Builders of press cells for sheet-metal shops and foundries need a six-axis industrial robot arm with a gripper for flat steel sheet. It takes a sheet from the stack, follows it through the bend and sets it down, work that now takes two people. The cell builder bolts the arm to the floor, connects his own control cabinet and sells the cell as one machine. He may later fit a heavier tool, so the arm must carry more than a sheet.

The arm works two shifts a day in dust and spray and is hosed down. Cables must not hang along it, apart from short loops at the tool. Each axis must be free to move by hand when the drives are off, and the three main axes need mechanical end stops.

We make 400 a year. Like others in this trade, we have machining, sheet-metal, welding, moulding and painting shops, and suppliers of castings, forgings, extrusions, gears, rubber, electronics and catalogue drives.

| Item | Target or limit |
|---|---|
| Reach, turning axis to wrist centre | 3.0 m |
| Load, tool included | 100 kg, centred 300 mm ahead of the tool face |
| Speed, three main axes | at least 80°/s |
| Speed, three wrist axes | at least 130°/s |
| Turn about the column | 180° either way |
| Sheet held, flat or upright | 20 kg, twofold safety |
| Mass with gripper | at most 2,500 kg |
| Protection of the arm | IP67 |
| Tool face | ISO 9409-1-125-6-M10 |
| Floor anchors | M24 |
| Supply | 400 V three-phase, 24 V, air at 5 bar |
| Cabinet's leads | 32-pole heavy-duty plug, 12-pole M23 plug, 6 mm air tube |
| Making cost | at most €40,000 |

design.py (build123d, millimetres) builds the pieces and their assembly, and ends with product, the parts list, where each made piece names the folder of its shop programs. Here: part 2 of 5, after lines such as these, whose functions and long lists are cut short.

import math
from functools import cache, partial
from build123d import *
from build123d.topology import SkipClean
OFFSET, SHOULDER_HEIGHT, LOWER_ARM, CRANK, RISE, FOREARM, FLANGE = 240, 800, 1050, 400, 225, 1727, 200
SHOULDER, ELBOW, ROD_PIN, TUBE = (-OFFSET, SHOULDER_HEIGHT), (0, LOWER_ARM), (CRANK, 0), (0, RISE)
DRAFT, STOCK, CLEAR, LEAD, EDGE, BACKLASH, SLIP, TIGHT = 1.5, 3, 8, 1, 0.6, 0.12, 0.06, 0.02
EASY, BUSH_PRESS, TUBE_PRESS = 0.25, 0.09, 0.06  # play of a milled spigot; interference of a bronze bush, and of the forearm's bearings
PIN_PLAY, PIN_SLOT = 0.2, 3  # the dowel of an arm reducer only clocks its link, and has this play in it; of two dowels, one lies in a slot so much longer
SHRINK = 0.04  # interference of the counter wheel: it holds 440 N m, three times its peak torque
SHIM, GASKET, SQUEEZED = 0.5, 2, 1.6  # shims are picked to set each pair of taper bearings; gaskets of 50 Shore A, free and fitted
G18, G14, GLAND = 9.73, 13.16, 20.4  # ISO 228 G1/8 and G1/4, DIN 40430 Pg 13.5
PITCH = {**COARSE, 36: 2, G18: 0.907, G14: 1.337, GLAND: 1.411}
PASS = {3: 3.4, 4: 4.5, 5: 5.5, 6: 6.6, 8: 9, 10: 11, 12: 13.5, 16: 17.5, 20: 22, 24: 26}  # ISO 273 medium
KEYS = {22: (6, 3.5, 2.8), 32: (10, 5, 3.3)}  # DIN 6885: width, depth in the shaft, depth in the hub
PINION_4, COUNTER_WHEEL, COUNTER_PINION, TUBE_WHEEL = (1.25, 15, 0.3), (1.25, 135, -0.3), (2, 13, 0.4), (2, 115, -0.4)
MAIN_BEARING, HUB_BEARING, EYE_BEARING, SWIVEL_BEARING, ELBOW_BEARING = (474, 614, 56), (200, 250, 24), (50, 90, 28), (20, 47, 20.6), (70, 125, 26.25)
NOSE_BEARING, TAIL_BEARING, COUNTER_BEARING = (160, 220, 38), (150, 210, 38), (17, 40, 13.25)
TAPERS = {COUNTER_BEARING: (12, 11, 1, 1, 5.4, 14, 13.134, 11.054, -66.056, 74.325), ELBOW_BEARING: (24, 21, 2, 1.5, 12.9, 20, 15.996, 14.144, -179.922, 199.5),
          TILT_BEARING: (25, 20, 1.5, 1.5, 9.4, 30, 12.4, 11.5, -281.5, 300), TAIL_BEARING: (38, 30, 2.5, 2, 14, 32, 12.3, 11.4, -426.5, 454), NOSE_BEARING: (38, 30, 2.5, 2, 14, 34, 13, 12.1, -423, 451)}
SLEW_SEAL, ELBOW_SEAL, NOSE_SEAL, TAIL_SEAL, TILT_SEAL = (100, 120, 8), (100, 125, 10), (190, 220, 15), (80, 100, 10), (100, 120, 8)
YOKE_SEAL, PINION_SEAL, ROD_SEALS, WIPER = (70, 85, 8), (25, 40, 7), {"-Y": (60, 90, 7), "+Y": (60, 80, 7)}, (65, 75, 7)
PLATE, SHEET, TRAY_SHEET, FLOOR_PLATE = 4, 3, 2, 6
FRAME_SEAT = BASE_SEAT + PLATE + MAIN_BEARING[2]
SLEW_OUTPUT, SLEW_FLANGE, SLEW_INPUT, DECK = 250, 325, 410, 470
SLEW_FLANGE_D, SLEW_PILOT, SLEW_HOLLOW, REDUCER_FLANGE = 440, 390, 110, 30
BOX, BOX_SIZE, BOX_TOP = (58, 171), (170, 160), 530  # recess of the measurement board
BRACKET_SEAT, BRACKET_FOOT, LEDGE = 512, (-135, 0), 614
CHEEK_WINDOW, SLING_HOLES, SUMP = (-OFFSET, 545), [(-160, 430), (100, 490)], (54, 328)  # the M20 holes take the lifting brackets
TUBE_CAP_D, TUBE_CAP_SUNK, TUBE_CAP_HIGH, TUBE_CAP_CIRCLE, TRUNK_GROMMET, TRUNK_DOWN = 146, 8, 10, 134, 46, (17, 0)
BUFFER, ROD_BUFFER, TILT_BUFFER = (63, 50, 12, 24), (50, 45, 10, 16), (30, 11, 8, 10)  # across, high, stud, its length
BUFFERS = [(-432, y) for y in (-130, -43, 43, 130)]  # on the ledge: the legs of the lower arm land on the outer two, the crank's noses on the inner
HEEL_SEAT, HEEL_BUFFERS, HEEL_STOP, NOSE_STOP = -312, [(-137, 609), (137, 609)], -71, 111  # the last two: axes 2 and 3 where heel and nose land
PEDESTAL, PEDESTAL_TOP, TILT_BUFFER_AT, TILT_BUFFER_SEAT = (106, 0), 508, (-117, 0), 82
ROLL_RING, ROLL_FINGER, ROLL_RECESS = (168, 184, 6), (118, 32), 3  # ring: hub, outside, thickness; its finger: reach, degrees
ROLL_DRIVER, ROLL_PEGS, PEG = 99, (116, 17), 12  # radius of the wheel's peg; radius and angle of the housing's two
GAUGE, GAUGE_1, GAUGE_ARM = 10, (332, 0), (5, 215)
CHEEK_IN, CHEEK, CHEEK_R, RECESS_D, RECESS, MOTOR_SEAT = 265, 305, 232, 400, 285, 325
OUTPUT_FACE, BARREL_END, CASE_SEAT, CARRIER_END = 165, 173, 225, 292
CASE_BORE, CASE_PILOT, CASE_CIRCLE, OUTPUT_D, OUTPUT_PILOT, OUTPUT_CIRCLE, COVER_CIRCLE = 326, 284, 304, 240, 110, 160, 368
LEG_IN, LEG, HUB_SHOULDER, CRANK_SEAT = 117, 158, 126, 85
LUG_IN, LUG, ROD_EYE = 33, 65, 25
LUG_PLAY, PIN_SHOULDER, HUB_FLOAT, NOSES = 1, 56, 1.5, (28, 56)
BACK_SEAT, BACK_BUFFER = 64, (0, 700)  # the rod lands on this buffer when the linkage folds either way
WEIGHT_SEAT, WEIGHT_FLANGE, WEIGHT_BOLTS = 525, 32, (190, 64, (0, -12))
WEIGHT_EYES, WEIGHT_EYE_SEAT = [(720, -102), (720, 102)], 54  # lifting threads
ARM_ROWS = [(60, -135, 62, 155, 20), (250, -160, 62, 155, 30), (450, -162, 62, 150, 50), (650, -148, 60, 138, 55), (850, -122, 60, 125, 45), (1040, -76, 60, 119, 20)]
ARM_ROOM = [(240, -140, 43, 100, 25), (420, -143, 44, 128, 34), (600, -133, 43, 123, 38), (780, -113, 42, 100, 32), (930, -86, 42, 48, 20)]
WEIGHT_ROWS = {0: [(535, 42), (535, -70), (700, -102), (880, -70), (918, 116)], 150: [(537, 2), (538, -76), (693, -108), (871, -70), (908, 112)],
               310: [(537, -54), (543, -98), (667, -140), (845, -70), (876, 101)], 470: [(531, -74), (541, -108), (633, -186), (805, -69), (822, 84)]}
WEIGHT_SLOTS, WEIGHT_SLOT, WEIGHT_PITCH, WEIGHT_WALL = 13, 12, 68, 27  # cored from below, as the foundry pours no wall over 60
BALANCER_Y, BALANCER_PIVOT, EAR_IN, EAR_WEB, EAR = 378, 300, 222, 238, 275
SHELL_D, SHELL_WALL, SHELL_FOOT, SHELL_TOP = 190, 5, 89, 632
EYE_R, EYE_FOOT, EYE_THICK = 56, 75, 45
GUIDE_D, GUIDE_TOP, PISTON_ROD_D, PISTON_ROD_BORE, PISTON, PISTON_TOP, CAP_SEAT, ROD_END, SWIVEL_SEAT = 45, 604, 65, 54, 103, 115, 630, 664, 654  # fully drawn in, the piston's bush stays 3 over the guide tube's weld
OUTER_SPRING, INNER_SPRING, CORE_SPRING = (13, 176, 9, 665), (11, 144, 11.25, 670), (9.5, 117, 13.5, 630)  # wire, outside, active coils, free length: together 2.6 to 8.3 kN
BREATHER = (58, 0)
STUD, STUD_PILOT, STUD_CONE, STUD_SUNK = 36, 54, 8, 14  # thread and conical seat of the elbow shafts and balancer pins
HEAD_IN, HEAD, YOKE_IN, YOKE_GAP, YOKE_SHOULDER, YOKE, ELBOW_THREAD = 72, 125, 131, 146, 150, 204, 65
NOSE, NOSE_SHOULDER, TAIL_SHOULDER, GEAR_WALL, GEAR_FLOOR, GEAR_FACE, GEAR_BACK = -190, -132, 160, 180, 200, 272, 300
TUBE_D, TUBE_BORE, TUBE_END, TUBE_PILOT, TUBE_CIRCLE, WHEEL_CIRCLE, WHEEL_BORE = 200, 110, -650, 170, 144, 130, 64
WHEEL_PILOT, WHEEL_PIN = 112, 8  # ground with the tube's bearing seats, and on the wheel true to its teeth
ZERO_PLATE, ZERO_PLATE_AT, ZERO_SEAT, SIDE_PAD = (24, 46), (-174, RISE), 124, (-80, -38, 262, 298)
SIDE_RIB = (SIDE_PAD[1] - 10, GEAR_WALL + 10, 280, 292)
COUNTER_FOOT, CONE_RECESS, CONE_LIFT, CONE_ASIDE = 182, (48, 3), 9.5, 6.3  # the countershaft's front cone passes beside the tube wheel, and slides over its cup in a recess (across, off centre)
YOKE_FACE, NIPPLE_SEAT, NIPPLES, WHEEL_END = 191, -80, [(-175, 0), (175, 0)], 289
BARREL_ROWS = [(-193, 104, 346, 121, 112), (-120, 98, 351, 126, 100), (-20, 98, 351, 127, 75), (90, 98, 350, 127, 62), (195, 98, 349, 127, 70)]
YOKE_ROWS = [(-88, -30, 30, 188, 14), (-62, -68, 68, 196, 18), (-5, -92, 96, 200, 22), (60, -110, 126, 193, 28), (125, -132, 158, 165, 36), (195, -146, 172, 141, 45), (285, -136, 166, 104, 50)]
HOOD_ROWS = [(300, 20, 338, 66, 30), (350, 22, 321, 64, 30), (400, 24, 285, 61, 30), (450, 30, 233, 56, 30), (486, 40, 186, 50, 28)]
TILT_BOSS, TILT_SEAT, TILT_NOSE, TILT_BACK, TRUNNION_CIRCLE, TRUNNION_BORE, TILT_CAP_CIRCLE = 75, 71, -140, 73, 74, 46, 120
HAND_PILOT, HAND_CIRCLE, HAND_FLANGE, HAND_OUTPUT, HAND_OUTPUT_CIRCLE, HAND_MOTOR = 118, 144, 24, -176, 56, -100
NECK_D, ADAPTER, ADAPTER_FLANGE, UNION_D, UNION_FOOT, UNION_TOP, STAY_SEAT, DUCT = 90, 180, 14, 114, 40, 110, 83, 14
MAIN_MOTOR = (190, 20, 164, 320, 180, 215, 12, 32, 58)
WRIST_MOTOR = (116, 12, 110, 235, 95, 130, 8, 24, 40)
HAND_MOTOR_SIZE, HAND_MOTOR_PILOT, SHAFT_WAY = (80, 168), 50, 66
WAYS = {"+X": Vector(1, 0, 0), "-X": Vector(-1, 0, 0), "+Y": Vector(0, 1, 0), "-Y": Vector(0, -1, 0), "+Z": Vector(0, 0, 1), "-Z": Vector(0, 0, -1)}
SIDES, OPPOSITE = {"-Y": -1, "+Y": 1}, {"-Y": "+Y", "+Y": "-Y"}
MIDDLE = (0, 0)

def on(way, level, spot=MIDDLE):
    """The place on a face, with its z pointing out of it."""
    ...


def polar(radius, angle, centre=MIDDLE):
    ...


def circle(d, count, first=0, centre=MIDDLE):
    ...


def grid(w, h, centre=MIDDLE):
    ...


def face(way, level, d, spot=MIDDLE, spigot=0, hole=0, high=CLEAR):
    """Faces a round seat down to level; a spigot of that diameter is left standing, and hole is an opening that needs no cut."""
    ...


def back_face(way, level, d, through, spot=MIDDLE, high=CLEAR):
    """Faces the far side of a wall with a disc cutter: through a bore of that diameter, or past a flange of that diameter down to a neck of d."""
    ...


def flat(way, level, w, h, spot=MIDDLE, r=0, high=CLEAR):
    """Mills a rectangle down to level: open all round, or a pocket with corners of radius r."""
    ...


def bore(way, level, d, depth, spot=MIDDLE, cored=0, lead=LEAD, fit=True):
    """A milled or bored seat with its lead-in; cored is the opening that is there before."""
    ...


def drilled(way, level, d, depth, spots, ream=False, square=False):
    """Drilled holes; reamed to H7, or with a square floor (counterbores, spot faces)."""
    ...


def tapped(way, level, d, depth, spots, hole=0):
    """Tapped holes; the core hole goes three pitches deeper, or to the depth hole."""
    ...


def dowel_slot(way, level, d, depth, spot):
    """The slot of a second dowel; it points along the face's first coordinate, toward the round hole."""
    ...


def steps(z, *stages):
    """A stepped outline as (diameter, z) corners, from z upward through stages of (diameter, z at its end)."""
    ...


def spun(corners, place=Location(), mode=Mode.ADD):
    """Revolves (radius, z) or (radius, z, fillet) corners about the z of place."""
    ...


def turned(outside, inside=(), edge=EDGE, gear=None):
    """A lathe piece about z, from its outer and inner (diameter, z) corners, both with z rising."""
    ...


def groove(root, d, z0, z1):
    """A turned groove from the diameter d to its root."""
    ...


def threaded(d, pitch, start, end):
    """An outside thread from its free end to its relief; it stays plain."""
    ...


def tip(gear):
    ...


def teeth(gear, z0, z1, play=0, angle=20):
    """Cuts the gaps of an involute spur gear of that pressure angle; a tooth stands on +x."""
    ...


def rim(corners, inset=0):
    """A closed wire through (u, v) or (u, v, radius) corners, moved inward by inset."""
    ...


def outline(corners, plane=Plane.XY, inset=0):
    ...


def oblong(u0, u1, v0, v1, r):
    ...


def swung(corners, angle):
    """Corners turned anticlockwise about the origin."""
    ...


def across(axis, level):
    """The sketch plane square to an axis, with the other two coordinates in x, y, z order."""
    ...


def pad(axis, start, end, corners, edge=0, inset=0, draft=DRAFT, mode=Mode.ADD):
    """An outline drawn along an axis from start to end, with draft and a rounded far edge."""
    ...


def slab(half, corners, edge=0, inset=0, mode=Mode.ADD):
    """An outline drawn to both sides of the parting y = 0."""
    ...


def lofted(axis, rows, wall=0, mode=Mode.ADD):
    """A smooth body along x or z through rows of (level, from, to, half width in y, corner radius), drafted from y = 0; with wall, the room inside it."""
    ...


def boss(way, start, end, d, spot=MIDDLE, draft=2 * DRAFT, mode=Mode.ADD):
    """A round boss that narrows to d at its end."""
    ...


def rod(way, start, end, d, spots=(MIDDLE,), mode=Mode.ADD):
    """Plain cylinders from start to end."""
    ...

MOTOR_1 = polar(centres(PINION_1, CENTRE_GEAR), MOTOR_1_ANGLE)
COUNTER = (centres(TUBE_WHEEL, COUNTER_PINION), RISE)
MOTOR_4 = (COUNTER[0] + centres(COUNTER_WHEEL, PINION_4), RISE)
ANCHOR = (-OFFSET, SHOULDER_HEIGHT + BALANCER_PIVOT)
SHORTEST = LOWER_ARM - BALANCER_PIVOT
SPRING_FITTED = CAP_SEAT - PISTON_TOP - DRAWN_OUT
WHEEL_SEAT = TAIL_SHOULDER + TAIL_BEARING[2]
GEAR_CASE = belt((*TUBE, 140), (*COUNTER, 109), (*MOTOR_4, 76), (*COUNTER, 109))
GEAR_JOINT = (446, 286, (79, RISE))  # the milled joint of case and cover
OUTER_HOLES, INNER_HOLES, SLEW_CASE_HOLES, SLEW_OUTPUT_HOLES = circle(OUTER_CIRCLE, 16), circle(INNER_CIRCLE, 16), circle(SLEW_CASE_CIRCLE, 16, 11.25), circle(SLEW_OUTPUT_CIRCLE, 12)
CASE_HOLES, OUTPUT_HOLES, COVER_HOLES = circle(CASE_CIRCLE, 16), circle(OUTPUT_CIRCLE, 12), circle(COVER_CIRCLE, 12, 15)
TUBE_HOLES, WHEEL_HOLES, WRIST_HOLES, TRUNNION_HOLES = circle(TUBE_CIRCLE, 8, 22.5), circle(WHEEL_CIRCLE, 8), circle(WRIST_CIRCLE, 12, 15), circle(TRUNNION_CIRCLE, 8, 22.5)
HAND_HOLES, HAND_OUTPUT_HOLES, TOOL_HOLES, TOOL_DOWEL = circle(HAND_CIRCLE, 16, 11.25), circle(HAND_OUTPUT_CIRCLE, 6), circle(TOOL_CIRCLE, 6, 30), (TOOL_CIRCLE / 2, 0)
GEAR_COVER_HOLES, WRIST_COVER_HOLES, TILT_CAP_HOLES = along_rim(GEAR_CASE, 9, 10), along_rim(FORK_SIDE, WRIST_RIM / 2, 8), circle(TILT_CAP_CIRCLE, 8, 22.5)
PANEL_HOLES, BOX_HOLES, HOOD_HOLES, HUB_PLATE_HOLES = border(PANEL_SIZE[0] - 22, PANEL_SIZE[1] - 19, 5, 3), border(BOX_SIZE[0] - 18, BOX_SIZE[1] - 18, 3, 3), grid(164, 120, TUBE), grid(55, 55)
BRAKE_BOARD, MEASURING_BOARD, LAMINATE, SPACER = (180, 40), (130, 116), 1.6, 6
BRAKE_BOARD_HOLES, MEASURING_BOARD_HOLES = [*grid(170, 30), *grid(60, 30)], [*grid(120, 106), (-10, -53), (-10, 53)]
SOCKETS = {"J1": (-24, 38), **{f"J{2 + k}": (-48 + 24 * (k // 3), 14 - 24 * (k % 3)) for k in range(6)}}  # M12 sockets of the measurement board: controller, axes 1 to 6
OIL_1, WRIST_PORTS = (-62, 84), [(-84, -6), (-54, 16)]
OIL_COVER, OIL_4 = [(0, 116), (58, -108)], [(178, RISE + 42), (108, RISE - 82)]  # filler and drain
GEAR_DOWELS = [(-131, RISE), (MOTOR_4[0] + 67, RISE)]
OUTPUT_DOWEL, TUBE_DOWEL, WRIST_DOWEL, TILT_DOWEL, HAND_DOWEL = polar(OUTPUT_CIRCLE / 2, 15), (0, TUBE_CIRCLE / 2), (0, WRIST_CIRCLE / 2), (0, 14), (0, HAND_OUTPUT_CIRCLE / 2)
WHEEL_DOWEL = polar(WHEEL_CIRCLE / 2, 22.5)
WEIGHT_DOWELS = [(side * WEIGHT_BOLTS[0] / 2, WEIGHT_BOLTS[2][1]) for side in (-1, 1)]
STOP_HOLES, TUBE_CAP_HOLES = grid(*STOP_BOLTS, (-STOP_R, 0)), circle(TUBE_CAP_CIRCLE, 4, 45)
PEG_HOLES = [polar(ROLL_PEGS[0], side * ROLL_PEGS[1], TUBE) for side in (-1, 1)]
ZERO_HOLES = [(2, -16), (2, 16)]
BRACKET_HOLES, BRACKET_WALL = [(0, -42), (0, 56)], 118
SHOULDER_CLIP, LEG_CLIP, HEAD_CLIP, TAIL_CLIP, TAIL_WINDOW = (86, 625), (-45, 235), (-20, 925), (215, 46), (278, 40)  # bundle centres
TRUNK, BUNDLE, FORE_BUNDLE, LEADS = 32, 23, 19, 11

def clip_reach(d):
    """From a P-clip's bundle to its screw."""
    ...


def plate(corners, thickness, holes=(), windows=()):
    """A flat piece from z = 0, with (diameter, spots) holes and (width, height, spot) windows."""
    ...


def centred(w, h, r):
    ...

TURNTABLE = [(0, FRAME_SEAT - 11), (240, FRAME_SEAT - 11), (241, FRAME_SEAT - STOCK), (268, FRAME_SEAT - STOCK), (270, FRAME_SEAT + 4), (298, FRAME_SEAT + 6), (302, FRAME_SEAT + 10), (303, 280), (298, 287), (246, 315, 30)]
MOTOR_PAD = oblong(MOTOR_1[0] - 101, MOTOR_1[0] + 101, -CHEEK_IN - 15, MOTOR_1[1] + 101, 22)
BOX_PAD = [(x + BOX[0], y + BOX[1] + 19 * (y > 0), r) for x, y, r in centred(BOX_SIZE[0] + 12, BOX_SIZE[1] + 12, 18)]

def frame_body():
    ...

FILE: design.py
@cache
def frame_room():
    with BuildPart() as room:
        for corners in (MOTOR_PAD, BOX_PAD):
            pad("Z", 316, DECK - 32, [(x, y, 32) for x, y, _ in corners], inset=16)
        spun([*TURNTABLE, (232, 376), (0, 376)], mode=Mode.SUBTRACT)
        spun([(0, 190), (SLEW_FLANGE_D / 2 - 1, 200), (SLEW_FLANGE_D / 2 - 1, SLEW_FLANGE - STOCK), (SLEW_PILOT / 2 - STOCK, SLEW_FLANGE - STOCK), (SLEW_PILOT / 2 - STOCK, 408),
              (156, DECK - 24), (53, DECK - 24), (53, DECK + 20), (0, DECK + 20)])
        for way in SIDES:
            spun([(0, 150), (CASE_PILOT / 2 - STOCK, 150), (CASE_PILOT / 2 - STOCK, CASE_SEAT + STOCK), (CASE_BORE / 2 - STOCK - 1, CASE_SEAT + STOCK), (CASE_BORE / 2 - STOCK, RECESS + STOCK),
                  (RECESS_D / 2 - STOCK, RECESS + STOCK), (RECESS_D / 2 - STOCK - 2, CHEEK + 40), (0, CHEEK + 40)], on(way, 0, SHOULDER))
            spun([(0, CHEEK_IN - 20), (37, CHEEK_IN - 20), (38, CHEEK_IN - 2), (32, CHEEK_IN + 4), (32, CHEEK - 4), (36, CHEEK), (34, CHEEK + 30), (0, CHEEK + 30)], on(way, 0, CHEEK_WINDOW))  # cable way
    return room.part


def stud_seat(way, level, spot, through):
    """Conical seat, pilot bore and fine thread for a screwed-in shaft."""
    bore(way, level, STUD_PILOT, STUD_SUNK, spot, lead=STUD_CONE)
    tapped(way, level - SIDES[way] * STUD_SUNK, STUD, through - STUD_SUNK + 4, [spot], through - STUD_SUNK + 8)


def motor_seat(way, level, motor, spot, opening, wall):
    bore(way, level, motor[4] + SLIP, 5, spot, lead=2)  # the O-ring lies in this chamfer
    bore(way, level - 5 * sum(WAYS[way]), opening, wall - 5, spot, lead=0, fit=False)
    tapped(way, level, motor[6], 1.25 * motor[6] + 5, circle(motor[5], 4, 45, spot))


def make_frame():
    with BuildPart() as frame:
        add(frame_body())
        add(frame_room(), mode=Mode.SUBTRACT)
        face("-Z", FRAME_SEAT - 8, 490, hole=SLEW_FLANGE_D - 6)
        face("-Z", FRAME_SEAT, 544, spigot=MAIN_BEARING[0] - SLIP)
        bore("-Z", FRAME_SEAT - 8, SLEW_FLANGE_D + 4, SLEW_FLANGE - FRAME_SEAT + 8, cored=SLEW_PILOT - 8, fit=False)
        bore("-Z", SLEW_FLANGE, SLEW_PILOT + SLIP, 30, cored=SLEW_PILOT - 8)
        tapped("-Z", FRAME_SEAT, 12, 24, INNER_HOLES)
        tapped("-Z", SLEW_FLANGE, 12, 24, SLEW_CASE_HOLES)
        drilled("-Z", FRAME_SEAT + 3, GAUGE, 52, [GAUGE_1], ream=True)
        face("+Z", DECK, TUBE_CAP_D + 1, hole=100)
        flat("+Z", DECK, 194, 194, MOTOR_1, 6)
        bore("+Z", DECK, SLEW_SEAL[1], TUBE_CAP_SUNK + 2 + SLEW_SEAL[2], cored=104)
        motor_seat("+Z", DECK, MAIN_MOTOR, MOTOR_1, SHAFT_WAY, 36)
        face("+Z", DECK, 34, OIL_1)
        tapped("+Z", DECK, G14, 14, [OIL_1], 28)
        flat("+Z", BOX_TOP, BOX_SIZE[0] + 4, BOX_SIZE[1] + 4, BOX, 6)
        tapped("+Z", BOX_TOP, 5, 12, [(x + BOX[0], y + BOX[1]) for x, y in BOX_HOLES])
        flat("+Z", BRACKET_SEAT, 36, 136, (BRACKET_FOOT[0], 7), 6)
        tapped("+Z", BRACKET_SEAT, 6, 15, [(BRACKET_FOOT[0], y) for _, y in (*BRACKET_HOLES, (0, clip_reach(TRUNK)))])
        tapped("+Z", LEDGE, BUFFER[2], BUFFER[3] + 3, BUFFERS)
        tapped("+X", HEEL_SEAT, BUFFER[2], BUFFER[3] + 3, HEEL_BUFFERS)
        face("+Z", PEDESTAL_TOP, ROD_BUFFER[0] + 6, PEDESTAL)
        tapped("+Z", PEDESTAL_TOP, ROD_BUFFER[2], ROD_BUFFER[3] + 3, [PEDESTAL])
        tapped("+Z", DECK, 5, 12, TUBE_CAP_HOLES)
        for way, side in SIDES.items():
            bore(way, side * CHEEK, RECESS_D, CHEEK - RECESS, SHOULDER, CASE_BORE - 10, fit=False)
            bore(way, side * RECESS, CASE_BORE, RECESS - CASE_SEAT, SHOULDER, CASE_PILOT - 8, lead=3.6)  # the O-ring lies in this chamfer
            bore(way, side * CASE_SEAT, CASE_PILOT + SLIP, CASE_SEAT - BARREL_END + 1, SHOULDER, CASE_PILOT - 8)
            tapped(way, side * CASE_SEAT, 12, 24, [(x + SHOULDER[0], z + SHOULDER[1]) for x, z in CASE_HOLES])
            tapped(way, side * RECESS, 10, 14, [(x + SHOULDER[0], z + SHOULDER[1]) for x, z in COVER_HOLES], 16.5)
            face(way, side * EAR, 86, ANCHOR)
            stud_seat(way, side * EAR, ANCHOR, EAR - EAR_IN)
            tapped(way, side * CHEEK, 20, 26, SLING_HOLES)
        drilled("+Y", CHEEK, GAUGE, CHEEK - EAR_WEB + 2, [(SHOULDER[0] + GAUGE_ARM[0], SHOULDER[1] + GAUGE_ARM[1])], ream=True)
        face("-Y", 2 - CHEEK, 26, SUMP, high=3)
        tapped("-Y", 2 - CHEEK, G14, 14, [SUMP], 48)
    return frame.part


COVER_HIGH, COVER_RIM = MOTOR_SEAT - RECESS, 9


@cache
def gearbox_cover_body():
    with BuildPart() as body:
        spun([(0, -8 - STOCK), (CASE_BORE / 2 + STOCK, -8 - STOCK), (CASE_BORE / 2 + STOCK + 1, -STOCK), (RECESS_D / 2 - 3.3, -STOCK), (RECESS_D / 2 - 3, 4),
              (RECESS_D / 2 - 3.3, COVER_RIM + 2, 2), (172, COVER_RIM + 2, 3), (169, 24, 6), (140, 29, 10), (135, COVER_HIGH + STOCK), (0, COVER_HIGH + STOCK)])
    return body.part


@cache
def gearbox_cover_room():
    with BuildPart() as room:
        spun([(0, -40), (147, -40), (148, -8 - STOCK), (144, 11, 6), (97, 12, 3), (95, 26, 3), (0, 26)])
    return room.part


def make_gearbox_cover():
    with BuildPart() as cover:
        add(gearbox_cover_body())
        add(gearbox_cover_room(), mode=Mode.SUBTRACT)
        face("+Z", COVER_HIGH, 276)
        motor_seat("+Z", COVER_HIGH, MAIN_MOTOR, MIDDLE, SHAFT_WAY, 16)
        drilled("+Z", COVER_RIM + 4, 18, 4, COVER_HOLES, square=True)
        drilled("+Z", COVER_RIM, PASS[10], COVER_RIM + STOCK + 1, COVER_HOLES)
        tapped("+Z", COVER_HIGH, G14, 14, OIL_COVER, 32)
        face("-Z", -8, CASE_BORE + 12, hole=290)
        face("-Z", 0, RECESS_D, spigot=CASE_BORE - SLIP)
    return cover.part


def make_board_cover():  # carries the measurement board
    with BuildPart() as cover:
        plate(centred(*BOX_SIZE, 12), SHEET, [(PASS[5], BOX_HOLES), (16.5, list(SOCKETS.values()))])
        tapped("+Z", SHEET, 3, SHEET + 2, MEASURING_BOARD_HOLES)
    return cover.part


def make_measurement_board():
    with BuildPart() as board:
        plate(centred(*MEASURING_BOARD, 0), LAMINATE, [(3.2, MEASURING_BOARD_HOLES)])
    return board.part


def make_brake_release_board():
    with BuildPart() as board:
        plate(centred(*BRAKE_BOARD, 0), LAMINATE, [(3.2, BRAKE_BOARD_HOLES)])
    return board.part


# Angle brackets: foot length, wall height, y from, y to, holes in the foot (x from the wall's inner face, y), holes in the wall (y, z)
DECK_BRACKET = (BRACKET_WALL + 14, SHOULDER_CLIP[1] - BRACKET_SEAT + 12, -54, 100, [(BRACKET_WALL, y) for _, y in (*BRACKET_HOLES, (0, clip_reach(TRUNK)))],
                [(SHOULDER_CLIP[0] - clip_reach(BUNDLE), SHOULDER_CLIP[1] - BRACKET_SEAT)])
HOOD_BRACKET = (52, 42, -16, 30, [(43, -8), (43, 22)], [(clip_reach(FORE_BUNDLE), 30)])
MOTOR_BRACKET = (40, 300, -66, 30, [(30, -8), (30, 22)], [(10, 288), (-42, 30)])
TRUNK_HANGER = (27, 402, -26, 26, [(18, -15), (18, 15)], [(0, 364)])
STAY_SCREWS = HAND_HOLES[11:13]
UNION_STAY = (24, FLANGE + UNION_FOOT + 45 + TILT_NOSE - HAND_FLANGE, -24, 24, [(STAY_SEAT + y, -x) for x, y in STAY_SCREWS], [(0, FLANGE + (UNION_FOOT + UNION_TOP) / 2 + TILT_NOSE - HAND_FLANGE)], 9.5)


def angle_bracket(foot, high, y0, y1, holes, wall_holes, d=PASS[6]):
    with BuildPart() as bracket:
        pad("Y", y0, y1, [(foot, 0), (foot, SHEET), (0, SHEET, SHEET), (0, high), (-SHEET, high), (-SHEET, 0, 2 * SHEET)], draft=0)
        rod("+Z", 0, SHEET, PASS[6], holes, Mode.SUBTRACT)
        drilled("+X", 0, d, SHEET + 3, wall_holes)
    return bracket.part


def make_trunk_hanger():
    return angle_bracket(*TRUNK_HANGER)


def make_deck_bracket():
    return angle_bracket(*DECK_BRACKET)


def make_hood_bracket():
    return angle_bracket(*HOOD_BRACKET)


def make_motor_bracket():
    return angle_bracket(*MOTOR_BRACKET)


# ---------------------------------------------------------------- lower arm, crank, rod and counterweight
def hub(spot, r, half, edge):
    """A round hub across the parting, with draft to both sides."""
    waist = r + half * math.tan(math.radians(DRAFT))
    spun([(0, -half), (r, -half, edge), (waist, 0), (r, half, edge), (0, half)], on("+Y", 0, spot))


@cache
def lower_arm_body():
    with BuildPart() as body:
        lofted("Z", ARM_ROWS)
        hub(MIDDLE, 153, LEG, 10)
        hub(ELBOW, 82, HEAD - 3, 10)
        heel = HEEL_SEAT + BUFFER[1] + OFFSET
        slab(LEG - 4, swung([(heel, -120), (heel, -207, 5), (20, -206, 20), (120, -80)], -HEEL_STOP), 3)
        slab(28, oblong(50, BACK_SEAT + STOCK, BACK_BUFFER[1] - 28, BACK_BUFFER[1] + 28, 5), 3)
        boss("+Y", LEG - 2, OUTPUT_FACE + 4 + STOCK, 262)
        for way, side in SIDES.items():
            boss(way, side * (HEAD - 6), side * (HEAD + STOCK), 100, ELBOW)
    return body.part


@cache
def lower_arm_room():
    with BuildPart() as room:
        lofted("Z", ARM_ROOM)
        slab(LEG_IN, oblong(-225, 255, -215, 310, 50), 30)
        slab(LUG + 9, oblong(10, 200, 240, 404, 20), 8)  # the crank dips into the back wall
        slab(HEAD_IN, oblong(-175, 140, 875, LOWER_ARM + 140, 40), 25)
        boss("-Y", -LEG_IN + 5, -LEG - 30, 228, draft=DRAFT)
    return room.part


def clip_hole(level, depth, spot):
    """A spot-faced hole from the far side for the bolt of a cable clip."""
    drilled("+Y", level + 12, 14, 12, [spot], square=True)
    drilled("+Y", level, PASS[6], depth + 1, [spot])


LEG_BOLT, HEAD_BOLT, TAIL_BOLT = (LEG_CLIP[0] - clip_reach(BUNDLE), LEG_CLIP[1]), (HEAD_CLIP[0] - clip_reach(BUNDLE), HEAD_CLIP[1]), (TAIL_CLIP[0], TAIL_CLIP[1] - clip_reach(BUNDLE))
LEG_GRIP, HEAD_GRIP, TAIL_GRIP = 28, 43, 23
SHAFT_LOCKS, SHAFT_LOCK = [(side * (HEAD - 32), LOWER_ARM) for side in SIDES.values()], (10, 20)  # set screws of the elbow shafts


def make_lower_arm():
    with BuildPart() as arm:
        add(lower_arm_body())
        add(lower_arm_room(), mode=Mode.SUBTRACT)
        face("+Y", OUTPUT_FACE + 4, 270)
        bore("+Y", OUTPUT_FACE + 4, OUTPUT_D + SLIP, 4)
        tapped("+Y", OUTPUT_FACE, 16, 28, OUTPUT_HOLES)
        drilled("+Y", OUTPUT_FACE, 10 + PIN_PLAY, 13, [(-OUTPUT_DOWEL[0], OUTPUT_DOWEL[1])], ream=True)
        drilled("+Y", LEG, GAUGE, LEG - LEG_IN + 2, [GAUGE_ARM], ream=True)
        clip_hole(LEG_IN + LEG_GRIP, LEG_GRIP, LEG_BOLT)
        clip_hole(HEAD_IN + HEAD_GRIP, HEAD_GRIP, HEAD_BOLT)
        bore("-Y", -LEG, HUB_BEARING[1] + SLIP / 2, LEG - HUB_SHOULDER + HUB_FLOAT, cored=226)  # the outer ring floats: each reducer locates its own link
        for way, side in SIDES.items():
            face(way, side * HEAD, 106, ELBOW)
            stud_seat(way, side * HEAD, ELBOW, HEAD - HEAD_IN)
        drilled("+X", 84, 14, 44, SHAFT_LOCKS, square=True)
        tapped("+X", 40, SHAFT_LOCK[0], 27, SHAFT_LOCKS)
        face("+X", BACK_SEAT, 84, BACK_BUFFER)
        tapped("+X", BACK_SEAT, ROD_BUFFER[2], ROD_BUFFER[3] + 3, [BACK_BUFFER])
    return arm.part


def lug_bosses():
    for way, side in SIDES.items():
        boss(way, side * (LUG - 6), side * (LUG + STOCK), 76, ROD_PIN)


def lug_gap(corners):
    """The room between the two lugs of a rod eye, less their inner bosses."""
    slab(LUG_IN + 3, corners, 6)
    for way, side in SIDES.items():
        boss(OPPOSITE[way], side * (LUG_IN + 5), side * (LUG_IN - STOCK), 66, ROD_PIN, mode=Mode.SUBTRACT)


def lug_seats():
    """Both lugs are bored in line, and faced inside and out. The pin clamps the bearing to the far lug and slides in the near one."""
    for (way, side), d, gap in zip(SIDES.items(), (PIN_SHOULDER, EYE_BEARING[0]), (LUG_IN + LUG_PLAY, LUG_IN)):
        face(way, side * LUG, 82, ROD_PIN)
        bore(way, side * LUG, d, LUG - LUG_IN + STOCK + 1, ROD_PIN)
        back_face(way, side * gap, 70, d, ROD_PIN, 5)


@cache
def crank_body():
    with BuildPart() as body:
        hub(MIDDLE, 112, LUG - 6, 8)
        slab(LUG - 2, [(10, -92, 14), (270, -58, 300), (WEIGHT_SEAT - 6, -62, 14), (WEIGHT_SEAT - 6, 42, 14), (420, 70, 120), (10, 64, 14)], 8)
        slab(112, oblong(WEIGHT_SEAT - WEIGHT_FLANGE - 4, WEIGHT_SEAT + STOCK + 3, -66, 50, 10), 5)
        nose = LEDGE + BUFFER[1] - SHOULDER_HEIGHT
        slab(NOSES[1], swung([(-232, nose, 8), (-130, nose, 40), (20, -100), (-70, 70), (-232, -52, 20)], -NOSE_STOP), 4)
        boss("-Y", -LUG + 16, -CRANK_SEAT - 4 - STOCK, 214, draft=DRAFT)
        lug_bosses()
    return body.part


@cache
def crank_room():
    with BuildPart() as room:
        slab(NOSES[0], oblong(-150, 170, 72, 330, 10), 4)  # the rod swings between the noses
        rod("+Y", -LUG, LUG, 230, mode=Mode.SUBTRACT)
        lug_gap([(90, 92, 10), (330, -22, 60), (330, -130, 10), (478, -130, 10), (478, -22, 30), (560, 20, 10), (560, 130, 10), (130, 130, 10)])
        slab(LUG_IN + 3, [(20, -70, 8), (300, -34, 5), (80, 66, 12), (20, 66, 8)], 4)
        boss("+Y", -42, LUG + 50, 166, draft=DRAFT)
    return room.part


def make_crank():
    with BuildPart() as crank:
        add(crank_body())
        add(crank_room(), mode=Mode.SUBTRACT)
        face("-Y", -CRANK_SEAT - 4, 222)
        bore("-Y", -CRANK_SEAT - 4, HUB_BEARING[0] + SLIP, 4)
        tapped("-Y", -CRANK_SEAT, 16, 28, OUTPUT_HOLES)
        drilled("-Y", -CRANK_SEAT, 10, 13, [OUTPUT_DOWEL], ream=True)
        lug_seats()
        drilled("+Y", NOSES[1], GAUGE, NOSES[1] - NOSES[0] + 2, [GAUGE_ARM], ream=True)
        flat("+X", WEIGHT_SEAT, 236, 142, WEIGHT_BOLTS[2])
        drilled("+X", WEIGHT_SEAT, PASS[16], WEIGHT_FLANGE + 4, grid(*WEIGHT_BOLTS))
        drilled("+X", WEIGHT_SEAT, 12, 21, WEIGHT_DOWELS, ream=True)
        for way, side in SIDES.items():
            flat(way, side * 78, 22, 170, (WEIGHT_SEAT - WEIGHT_FLANGE - 11, WEIGHT_BOLTS[2][1]), 10.5, 40)  # seats of the screw heads
    return crank.part


def make_crank_hub():  # z runs outward from the arm's middle plane
    with BuildPart() as spacer:
        turned(steps(CRANK_SEAT, (HUB_BEARING[0] + TIGHT, HUB_SHOULDER + HUB_BEARING[2]), (214, OUTPUT_FACE), (OUTPUT_PILOT - SLIP, OUTPUT_FACE + 4)), steps(CRANK_SEAT, (90, OUTPUT_FACE + 4)))
        drilled("+Z", OUTPUT_FACE, PASS[16], OUTPUT_FACE - CRANK_SEAT + 6, OUTPUT_HOLES)
        for way, level, d in (("-Z", CRANK_SEAT, 10), ("+Z", OUTPUT_FACE, 10 + PIN_PLAY)):
            drilled(way, level, d, 13, [OUTPUT_DOWEL], ream=True)
    return spacer.part


@cache
def counterweight_body():
    with BuildPart() as body:
        sections = [across("Y", y) * rim([(*corner, r) for corner, r in zip(WEIGHT_ROWS[abs(y)], (10, 14, 40, 50, 16))]) for y in sorted({side * y for y in WEIGHT_ROWS for side in (-1, 1)})]
        add(Solid.make_loft(sections))
        slab(118, oblong(WEIGHT_SEAT - STOCK - 3, WEIGHT_SEAT + 45, -66, 44, 10), 5)
        slab(36, [(480, -16, 14), (960, 136, 14), (960, 200, 14), (480, 200, 14)], 10, mode=Mode.SUBTRACT)  # the rod dips into this groove
    return body.part


@cache
def counterweight_slots():  # each follows the top and the back at its place
    slots = []
    for k in range(WEIGHT_SLOTS // 2 + 1):
        y = k * WEIGHT_PITCH
        inner, outer = max(row for row in WEIGHT_ROWS if row <= y), min(row for row in WEIGHT_ROWS if row > y)
        nose, _, belly, heel, crest = (Vector(*a) + (Vector(*b) - Vector(*a)) * ((y - inner) / (outer - inner)) for a, b in zip(WEIGHT_ROWS[inner], WEIGHT_ROWS[outer]))
        foot = crest + (heel - crest) * ((belly.Y - WEIGHT_WALL - 20 - crest.Y) / (heel.Y - crest.Y))
        front = nose.Y if k else nose.Y - WEIGHT_WALL - 14  # the middle one stays under the rod's groove
        slot = slab(WEIGHT_SLOT / 2, [(*corner, WEIGHT_WALL + 8) for corner in ((WEIGHT_SEAT, front), (WEIGHT_SEAT, foot.Y), (foot.X, foot.Y), (crest.X, crest.Y))], 4, WEIGHT_WALL, Mode.PRIVATE)
        slots += [Pos(0, place, 0) * slot for place in sorted({-y, y})]
    return slots


def make_counterweight():
    with BuildPart() as weight:
        add(counterweight_body())
        add(counterweight_slots(), mode=Mode.SUBTRACT)
        flat("-X", WEIGHT_SEAT, 240, 134, WEIGHT_BOLTS[2])
        tapped("-X", WEIGHT_SEAT, 16, 34, grid(*WEIGHT_BOLTS))
        drilled("-X", WEIGHT_SEAT, 12, 21, WEIGHT_DOWELS[1:], ream=True)
        dowel_slot("-X", WEIGHT_SEAT, 12, 21, WEIGHT_DOWELS[0])
        for spot in WEIGHT_EYES:
            bore("+Z", WEIGHT_EYE_SEAT + 24, 40, 24, spot, lead=0, fit=False)
        tapped("+Z", WEIGHT_EYE_SEAT, 16, 30, WEIGHT_EYES)
    return weight.part


@cache
def parallel_rod_body():
    with BuildPart() as body:
        slab(ROD_EYE - 3, [(-33, 0), (33, 0), (38, LOWER_ARM / 2, 9000), (33, LOWER_ARM), (-33, LOWER_ARM), (-38, LOWER_ARM / 2, 9000)])
        fillet(body.edges().filter_by(lambda e: abs(e.center().Y) > ROD_EYE - 4 and 10 < e.center().Z < LOWER_ARM - 10), 14)
        for eye in (MIDDLE, ELBOW):
            hub(eye, EYE_R, ROD_EYE + STOCK, 0)
    return body.part


CIRCLIP = (93.5, 3)  # DIN 472 for a bore of 90: groove, thickness


def eye_seat(way, half, spot=MIDDLE):
    """A spherical roller bearing lies in the middle of an eye, between a shoulder and a circlip."""
    out = sum(WAYS[way])
    bore(way, out * half, EYE_BEARING[1] - TIGHT, half + EYE_BEARING[2] / 2, spot)
    back_face(way, out * (EYE_BEARING[2] / 2 + CIRCLIP[1] + 0.1), CIRCLIP[0], EYE_BEARING[1], spot, CIRCLIP[1] + 0.1)


def make_parallel_rod():
    with BuildPart() as link:
        add(parallel_rod_body())
        for eye in (MIDDLE, ELBOW):
            face("+Y", ROD_EYE, 2 * EYE_R + 6, eye)
            bore("+Y", ROD_EYE, ROD_SEALS["+Y"][1], ROD_EYE - 10, eye)
            face("-Y", -ROD_EYE, 2 * EYE_R + 6, eye)
            eye_seat("-Y", ROD_EYE, eye)
    return link.part


def nut_thread(d, pitch, seat, end):
    """The thread of a lock nut whose face lies at seat, with its relief."""
    groove(d - 2 * pitch, d, seat - 3, seat + 1)
    threaded(d, pitch, end, seat + 1)


def make_rod_pin():
    with BuildPart() as pin:
        turned(steps(-LUG - 8, (66, -LUG - LUG_PLAY), (PIN_SHOULDER - 0.02, -LUG_IN), (EYE_BEARING[0] - 0.02, LUG + 15)), edge=1)
        nut_thread(EYE_BEARING[0], 1.5, LUG, LUG + 15)
    return pin.part


def make_rod_spacer():  # its lip seal centres and keeps it until the pin is in
    with BuildPart() as spacer:
        turned(steps(EYE_BEARING[2] / 2, (ROD_SEALS["-Y"][0], LUG_IN)), steps(EYE_BEARING[2] / 2, (EYE_BEARING[0] + 0.25, LUG_IN)))
    return spacer.part


# ---------------------------------------------------------------- balancers, z from the lower pivot
JOURNAL = BALANCER_Y - EYE_BEARING[2] / 2


def stud(seat, *middle):
    """A shaft that screws into a conical seat and carries a balancer's eye; z runs outward from the arm's middle plane."""
    start, neck, end = seat - 53, seat - STUD_SUNK + 2, JOURNAL + EYE_BEARING[2] + 15
    turned([*steps(start, (STUD, neck), (STUD_PILOT - SLIP, seat - STUD_CONE - SLIP / 2)), *steps(seat, *middle, (EYE_BEARING[0] - 0.02, end))], edge=1)
    groove(STUD - 4, STUD, neck - 5, neck)
    threaded(STUD, PITCH[STUD], start, neck - 5)
    nut_thread(EYE_BEARING[0], 1.5, JOURNAL + EYE_BEARING[2], end)
    for way in ("+X", "-X"):
        flat(way, sum(WAYS[way]) * 27.5, 56, 24, (0, JOURNAL - 30), 5.5)  # spanner flats


def make_balancer_pin():
    with BuildPart() as pin:
        stud(EAR, (ELBOW_BEARING[0], EAR + 40), (62, JOURNAL))
    return pin.part


def make_elbow_shaft():
    with BuildPart() as shaft:
        stud(HEAD, (ELBOW_BEARING[0] + TIGHT, YOKE - 2), (ELBOW_THREAD, YOKE + 18), (62, JOURNAL))
        nut_thread(ELBOW_THREAD, 2, YOKE + 1, YOKE + 18)
    return shaft.part


def make_sealing_ring():  # between the elbow bearing and its nut
    with BuildPart() as ring:
        start = YOKE_SHOULDER + ELBOW_BEARING[2]
        turned(steps(start, (86, start + 4), (ELBOW_SEAL[0], YOKE + 1)), steps(start, (ELBOW_BEARING[0] + 0.1, YOKE + 1)), 1)
    return ring.part


EYE_OUTLINE = [(-30, -EYE_FOOT, 4), (30, -EYE_FOOT, 4), (EYE_R, -22, 50), (EYE_R, EYE_R, EYE_R), (-EYE_R, EYE_R, EYE_R), (-EYE_R, -22, 50)]
EYE_BLANK = [(x, y - STOCK * (y == -EYE_FOOT), r) for x, y, r in EYE_OUTLINE]


def make_balancer_eye():
    with BuildPart() as eye:
        pad("Z", -EYE_THICK / 2, EYE_THICK / 2, EYE_BLANK, draft=0)
        eye_seat("+Z", EYE_THICK / 2)
        bore("+Z", -EYE_BEARING[2] / 2, EYE_BEARING[1] - 8, (EYE_THICK - EYE_BEARING[2] + 1) / 2, lead=0, fit=False)
        flat("-Y", -EYE_FOOT, 70, EYE_THICK + 4, high=4)
        tapped("-Y", -EYE_FOOT, 20, 28, [MIDDLE], 36)
    return eye.part


SHELL_BORE, WIPER_SEAT = SHELL_D - 2 * SHELL_WALL, SHELL_TOP + 17


def make_balancer_foot():
    with BuildPart() as foot:
        turned(steps(EYE_FOOT, (SHELL_D, SHELL_FOOT), (SHELL_BORE - 0.6, SHELL_FOOT + 4)), steps(EYE_FOOT, (PASS[20], SHELL_FOOT - 3), (GUIDE_D + 0.3, SHELL_FOOT + 4)), 1)
        tapped("-Z", EYE_FOOT, G18, 10, [BREATHER], 22)
    return foot.part


def pipe(d, bore, z0, z1):
    with BuildPart() as tube:
        rod("+Z", z0, z1, d)
        rod("+Z", z0, z1, bore, mode=Mode.SUBTRACT)
    return tube.part


def make_balancer_shell():
    return pipe(SHELL_D, SHELL_BORE, SHELL_FOOT, SHELL_TOP)


def make_balancer_cap():
    with BuildPart() as cap:
        turned(steps(CAP_SEAT, (SHELL_BORE - 0.6, SHELL_TOP), (SHELL_D, SHELL_TOP + 14)), steps(CAP_SEAT, (76, SHELL_TOP + 14)), 2)
    return cap.part

def make_guide_ring():
    with BuildPart() as ring:
        turned(steps(CAP_SEAT - 2, (76 + BUSH_PRESS, SHELL_TOP + 14), (86, WIPER_SEAT + WIPER[2])), steps(CAP_SEAT - 2, (PISTON_ROD_D + 0.3, WIPER_SEAT), (WIPER[1], WIPER_SEAT + WIPER[2])))
    return ring.part


def make_guide_tube():
    with BuildPart() as tube:
        turned(steps(SHELL_FOOT - 3, (GUIDE_D, GUIDE_TOP - 36), (43 + BUSH_PRESS, GUIDE_TOP)), steps(SHELL_FOOT - 3, (35, GUIDE_TOP)), 0.4)
    return tube.part


def make_guide_bush():
    with BuildPart() as bush:
        turned(steps(GUIDE_TOP - 36, (PISTON_ROD_BORE - 0.3, GUIDE_TOP)), steps(GUIDE_TOP - 36, (43, GUIDE_TOP)))
    return bush.part


def make_piston():  # its hub centres the core spring
    with BuildPart() as piston:
        turned(steps(PISTON, (OUTER_SPRING[1], PISTON_TOP), (CORE_SPRING[1] - 2 * CORE_SPRING[0] - 3, PISTON_TOP + 10)), steps(PISTON, (PISTON_ROD_BORE + 1, PISTON + 10), (PISTON_ROD_D + 0.3, PISTON_TOP + 10)), 1)
    return piston.part


def make_piston_bush():
    with BuildPart() as bush:
        turned(steps(PISTON - 3, (64, PISTON), (PISTON_ROD_BORE + 1 + BUSH_PRESS, PISTON + 9.5)), steps(PISTON - 3, (GUIDE_D + 0.3, PISTON + 9.5)))
    return bush.part


def make_piston_rod():
    return pipe(PISTON_ROD_D, PISTON_ROD_BORE, PISTON + 10, ROD_END)


def make_rod_plug():  # holds the eye's swivel bearing
    with BuildPart() as plug:
        start, end = SWIVEL_SEAT - SWIVEL_BEARING[2], SHORTEST - EYE_FOOT - 1
        turned(steps(start, (PISTON_ROD_BORE - 0.3, ROD_END), (PISTON_ROD_D - 1, end)), steps(start, (SWIVEL_BEARING[1] - TIGHT / 2, SWIVEL_SEAT), (36, end)))
    return plug.part


def make_swivel_sleeve():
    with BuildPart() as sleeve:
        turned(steps(SWIVEL_SEAT, (29, SHORTEST - EYE_FOOT)), steps(SWIVEL_SEAT, (20.5, SHORTEST - EYE_FOOT)), 0.4)
    return sleeve.part


def make_outer_spring():  # the springs are of oil-tempered SiCr wire, ground, shot-peened, preset and greased
    return pipe(OUTER_SPRING[1], OUTER_SPRING[1] - 2 * OUTER_SPRING[0], 0, SPRING_FITTED)


def make_inner_spring():  # wound against the other two, so that their coils cannot mesh
    return pipe(INNER_SPRING[1], INNER_SPRING[1] - 2 * INNER_SPRING[0], 0, SPRING_FITTED)


def make_core_spring():
    return pipe(CORE_SPRING[1], CORE_SPRING[1] - 2 * CORE_SPRING[0], 0, SPRING_FITTED)


# ---------------------------------------------------------------- elbow housing and axis 4
@cache
def elbow_housing_body():
    with BuildPart() as body:
        lofted("X", BARREL_ROWS)
        lofted("Z", YOKE_ROWS)
        pad("X", GEAR_FACE + STOCK, GEAR_WALL - STOCK, GEAR_CASE, 10)
        for side in SIDES.values():
            pad("Y", side * 100, side * 134, oblong(*SIDE_PAD, 8), 3)
            pad("Y", side * 112, side * 131, oblong(*SIDE_RIB, 5), 3)
        pad("Y", -114, -ZERO_SEAT - STOCK, [(*spot, 4) for spot in grid(ZERO_PLATE[0] + 4, ZERO_PLATE[1] + 4, ZERO_PLATE_AT)])
    return body.part


@cache
def elbow_tail():
    with BuildPart() as tail:
        slab(LUG - 2, [(95, 112, 12), (125, 28, 30), (255, -36, 150), (CRANK + 58, -66, 56), (CRANK + 58, 52, 52), (GEAR_FACE - 6, 76, 12), (GEAR_FACE - 12, 112, 12)], 8)
        lug_bosses()
    return tail.part


@cache
def elbow_housing_room():
    with BuildPart() as room:
        spun([(0, NOSE - 70), (NOSE_BEARING[1] / 2 - STOCK, NOSE - 65), (NOSE_BEARING[1] / 2 - STOCK, NOSE_SHOULDER - STOCK), (100, NOSE_SHOULDER - STOCK), (100, NOSE_SHOULDER + 14), (111, NOSE_SHOULDER + 30),
              (111, TAIL_SHOULDER - 30), (95, TAIL_SHOULDER - 14), (95, TAIL_SHOULDER + STOCK), (TAIL_BEARING[1] / 2 - STOCK, TAIL_SHOULDER + STOCK), (TAIL_BEARING[1] / 2 - STOCK, GEAR_FACE), (0, GEAR_FACE)], on("+X", 0, TUBE))
        rod("+X", -106, TAIL_SHOULDER - 12, 62, [(y, RISE - 75) for y in (-89, 89)])
        pad("X", GEAR_FACE + 60, GEAR_FLOOR, GEAR_CASE, 3, 16.5)
    return room.part


@cache
def tail_gap():
    with BuildPart() as gap:
        lug_gap([(60, -110, 10), (CRANK + 90, -110, 10), (CRANK + 90, 125, 10), (60, 125, 10)])
    return gap.part


@cache
def yoke_gap():
    with BuildPart() as gap:
        slab(YOKE_GAP, oblong(-200, 170, -140, 97, 20), 10)
        for way, side in SIDES.items():
            boss(OPPOSITE[way], side * (YOKE_GAP + 1), side * YOKE_IN, 140, mode=Mode.SUBTRACT)
            spun([(0, 0), (32, 0), (32, YOKE_SHOULDER + STOCK), (59, YOKE_SHOULDER + STOCK), (57, YOKE + 30), (0, YOKE + 30)], on(way, 0))
    return gap.part


@cache
def elbow_housing_casting():
    with BuildPart() as casting:
        add(elbow_housing_body())
        add(yoke_gap(), mode=Mode.SUBTRACT)
        add(elbow_tail() - tail_gap())
    return casting.part


def make_elbow_housing():
    with BuildPart() as housing:
        add(elbow_housing_casting())
        add(elbow_housing_room(), mode=Mode.SUBTRACT)
        for way, side in SIDES.items():
            bore(way, side * YOKE, ELBOW_BEARING[1] + 7, YOKE - YOKE_FACE, cored=62, lead=0, fit=False)
            bore(way, side * YOKE_FACE, ELBOW_BEARING[1] - TIGHT, YOKE_FACE - YOKE_SHOULDER, cored=62)
            bore(way, side * YOKE_SHOULDER, 104, 3, cored=62, lead=0, fit=False)
            bore(way, side * (YOKE_SHOULDER - 3), YOKE_SEAL[1], YOKE_SEAL[2] + 1, cored=62)
            bore(way, side * (YOKE_SHOULDER - 4 - YOKE_SEAL[2]), ELBOW_BEARING[0] + 2, YOKE_SHOULDER - YOKE_IN - 3 - YOKE_SEAL[2], cored=62, lead=0, fit=False)
        flat("-Y", -ZERO_SEAT, ZERO_PLATE[0] + 14, ZERO_PLATE[1] + 14, ZERO_PLATE_AT, 10.5, 4)
        tapped("-Y", -ZERO_SEAT, 4, 7, [(x + ZERO_PLATE_AT[0], z + RISE) for x, z in ZERO_HOLES])
        lug_seats()
        clip_hole(LUG_IN + 3 + TAIL_GRIP, TAIL_GRIP, TAIL_BOLT)
        for way, side in SIDES.items():
            bore(way, side * (LUG - 2), 46, LUG - LUG_IN - 4, TAIL_WINDOW, lead=3, fit=False)  # the far window is the cable way to motor 4
        flat("+X", GEAR_FACE, *GEAR_JOINT, 11)
        bore("+X", GEAR_FLOOR + 2, 2 * ROLL_FINGER[0] + 2, ROLL_RECESS + 2, TUBE, 186, lead=0, fit=False)
        bore("+X", GEAR_FLOOR - ROLL_RECESS, TAIL_BEARING[1] - TUBE_PRESS, GEAR_FLOOR - ROLL_RECESS - TAIL_SHOULDER, TUBE, 186)
        drilled("+X", GEAR_FLOOR, 16, ROLL_RECESS, PEG_HOLES, square=True)
        drilled("+X", GEAR_FLOOR - ROLL_RECESS, PEG, 17, PEG_HOLES, ream=True)
        cup = TAPERS[COUNTER_BEARING][1]
        bore("+X", GEAR_FLOOR, CONE_RECESS[0], GEAR_FLOOR - COUNTER_FOOT - cup, (COUNTER[0] + CONE_RECESS[1], RISE), lead=0, fit=False)
        bore("+X", COUNTER_FOOT + cup, COUNTER_BEARING[1] - TIGHT, cup, COUNTER, lead=0)  # the cup's round corner leads it in
        tapped("+X", GEAR_FACE, 6, 14, GEAR_COVER_HOLES)
        drilled("+X", GEAR_FACE, 6, 13, GEAR_DOWELS, ream=True)
        flat("-X", NOSE, 250, 250, TUBE)
        bore("-X", NOSE, NOSE_BEARING[1] - TUBE_PRESS, NOSE_SHOULDER - NOSE, TUBE, 196)
        drilled("-X", NIPPLE_SEAT - 14, 14, 14, NIPPLES, square=True)
        tapped("-X", NIPPLE_SEAT, 6, 8, NIPPLES, 20)
        flat("-X", GEAR_WALL, 118, 118, MOTOR_4, 6)
        motor_seat("-X", GEAR_WALL, WRIST_MOTOR, MOTOR_4, 40, GEAR_FLOOR - GEAR_WALL + 1)
    return housing.part


def make_zero_plate():  # its notch faces the mark on the tube when axis 4 is at zero
    with BuildPart() as mark:
        edge = -ZERO_PLATE[0] / 2
        plate([*centred(*ZERO_PLATE, 2), (edge, 3), (edge + 4, 0, 0.5), (edge, -3)], SHEET, [(PASS[4], ZERO_HOLES)])
    return mark.part


def make_roll_stop():  # loose on the wheel's hub: the wheel's peg takes its finger along to a peg of the housing, at 304 degrees either way
    hub_d, outside, thick = ROLL_RING
    reach, span = ROLL_FINGER
    with BuildPart() as ring:
        with BuildSketch() as blank:
            add(outline([MIDDLE, polar(2 * reach, -span / 2), polar(2 * reach, span / 2)]))
            Circle(reach, mode=Mode.INTERSECT)
            Circle(outside / 2)
            fillet(blank.vertices().filter_by(lambda corner: abs(corner.Y) > 1), 1)
            Circle(hub_d / 2 + 0.25, mode=Mode.SUBTRACT)
        extrude(amount=thick)
    return ring.part


GEAR_COVER_RIM, COUNTER_END = GEAR_FACE + 14, GEAR_FACE + 15
HOOD_BRACKET_AT = Plane((GEAR_BACK, 0, RISE + FORE_BUNDLE / 2 + 2 + SHEET), x_dir=(0, 0, 1), z_dir=(1, 0, 0)).location


@cache
def gear_cover_body():
    with BuildPart() as body:
        pad("X", GEAR_FACE - STOCK, GEAR_BACK + STOCK, GEAR_CASE, 16)
    return body.part


def make_gear_cover():
    with BuildPart() as cover:
        add(gear_cover_body())
        flat("+X", GEAR_BACK, *GEAR_JOINT)
        drilled("+X", GEAR_BACK, 11, GEAR_BACK - GEAR_COVER_RIM, GEAR_COVER_HOLES, square=True)
        tapped("+X", GEAR_BACK, 6, 12, [*HOOD_HOLES, *[tuple((HOOD_BRACKET_AT * Pos(*spot)).position)[1:] for spot in HOOD_BRACKET[4]]], 14)
        tapped("+X", GEAR_BACK, G14, 14, OIL_4, GEAR_BACK - GEAR_FACE + 0.5)
        flat("-X", GEAR_FACE, *GEAR_JOINT)
        bore("-X", GEAR_FACE, TAIL_SEAL[1], TAIL_SEAL[2] + 1, TUBE)
        bore("-X", GEAR_FACE + TAIL_SEAL[2] + 1, TAIL_SEAL[0] + 4, GEAR_BACK - GEAR_FACE - TAIL_SEAL[2] - 0.5, TUBE, lead=0, fit=False)
        bore("-X", GEAR_FACE, COUNTER_BEARING[1], COUNTER_END + SHIM - GEAR_FACE, COUNTER)
        drilled("-X", GEAR_FACE, 6, 12, GEAR_DOWELS[1:], ream=True)
        dowel_slot("-X", GEAR_FACE, 6, 9, GEAR_DOWELS[0])
        drilled("-X", GEAR_FACE, PASS[6], GEAR_COVER_RIM - GEAR_FACE + 1, GEAR_COVER_HOLES)
    return cover.part


HOOD_LUG = GEAR_BACK + 10


@cache
def cable_hood_body():
    with BuildPart() as body:
        lofted("X", [(x - STOCK * (x == GEAR_BACK), *rest) for x, *rest in HOOD_ROWS])
        for z in {z for _, z in HOOD_HOLES}:
            pad("X", GEAR_BACK - STOCK, HOOD_LUG + 2, oblong(-94, 94, z - 13, z + 13, 12))
        split(bisect_by=Plane((GEAR_BACK, 0, 84), z_dir=(-0.03, 0, 1)))
    return body.part


@cache
def cable_hood_room():
    return lofted("X", [(x - 6, low - 10, high + 2, half, r) for x, low, high, half, r in HOOD_ROWS], 6, Mode.PRIVATE)


def make_cable_hood():
    with BuildPart() as hood:
        add(cable_hood_body())
        add(cable_hood_room(), mode=Mode.SUBTRACT)
        flat("-X", GEAR_BACK, 194, 264, (0, 212))
        drilled("-X", GEAR_BACK, PASS[6], 13, HOOD_HOLES)
        drilled("+X", HOOD_LUG + 3, 12, 3, HOOD_HOLES, square=True)
    return hood.part


def make_forearm_tube():  # z runs along the arm toward the rear
    with BuildPart() as tube:
        start, end = TUBE_END + 0.5, WHEEL_SEAT - SHIM  # the extender bears on the floor of the recess, under its screws
        turned(steps(start, (TUBE_D, NOSE - 3), (NOSE_SEAL[0], NOSE_SHOULDER - NOSE_BEARING[2]), (NOSE_BEARING[0] + TUBE_PRESS, NOSE_SHOULDER + 4), (154, TAIL_SHOULDER - 4), (TAIL_BEARING[0] + TUBE_PRESS, end)),
               steps(start, (TUBE_PILOT, TUBE_END + 6), (TUBE_BORE, end - 12), (WHEEL_PILOT, end)), 1.5)
        tapped("-Z", TUBE_END + 6, 12, 24, TUBE_HOLES)
        tapped("+Z", end, 10, 20, WHEEL_HOLES)
        drilled("+Z", end, WHEEL_PIN, 13, [WHEEL_DOWEL], ream=True)
        drilled("-Z", TUBE_END + 6, 10, 13, [TUBE_DOWEL], ream=True)
        drilled("-X", -TUBE_D / 2, 4, 3, [(0, NOSE - 12)])  # zero mark
    return tube.part


def make_tube_shim():  # clamped between tube and wheel, it sets the preload of the tube's bearings
    with BuildPart() as shim:
        plate(TAIL_BEARING[0] - 2, SHIM, [(WHEEL_PILOT + 1, [MIDDLE]), (PASS[10], WHEEL_HOLES), (PASS[WHEEL_PIN], [WHEEL_DOWEL])])
    return shim.part


def make_tube_wheel():
    with BuildPart() as wheel:
        turned(steps(WHEEL_SEAT - 9, (WHEEL_PILOT - TIGHT, WHEEL_SEAT), (ROLL_RING[0], 205), (tip(TUBE_WHEEL), 235), (TAIL_SEAL[0], WHEEL_END)), steps(WHEEL_SEAT - 9, (WHEEL_BORE, WHEEL_END)), 1, gear=TUBE_WHEEL)
        drilled("+Z", 235, 18, 12, WHEEL_HOLES, square=True)
        drilled("+Z", 223, PASS[10], 26, WHEEL_HOLES)
        drilled("+Z", 235, WHEEL_PIN + 0.2, 235.5 - WHEEL_SEAT, [WHEEL_DOWEL])
        bore("+Z", 235, PEG, 30.5, (ROLL_DRIVER, 0), lead=0.5)
        teeth(TUBE_WHEEL, 205, 235)
    return wheel.part


def key_seat(d, z, length):
    flat("+X", d / 2 - KEYS[d][1], KEYS[d][0], length, (0, z), KEYS[d][0] / 2 - 0.1, KEYS[d][1])


COUNTER_SEAT, PINION_KEY = 22, (0, 70)  # the key: middle, length


def make_countershaft():
    with BuildPart() as shaft:
        turned(steps(COUNTER_FOOT + 1, (COUNTER_BEARING[0] + TIGHT, COUNTER_FOOT + COUNTER_BEARING[2]), (22.4, 203), (tip(COUNTER_PINION), 239), (COUNTER_SEAT + SHRINK, COUNTER_END - COUNTER_BEARING[2] - 0.5), (COUNTER_BEARING[0] + TIGHT, COUNTER_END)), edge=0.4, gear=COUNTER_PINION)
        teeth(COUNTER_PINION, 203, 239)
    return shaft.part
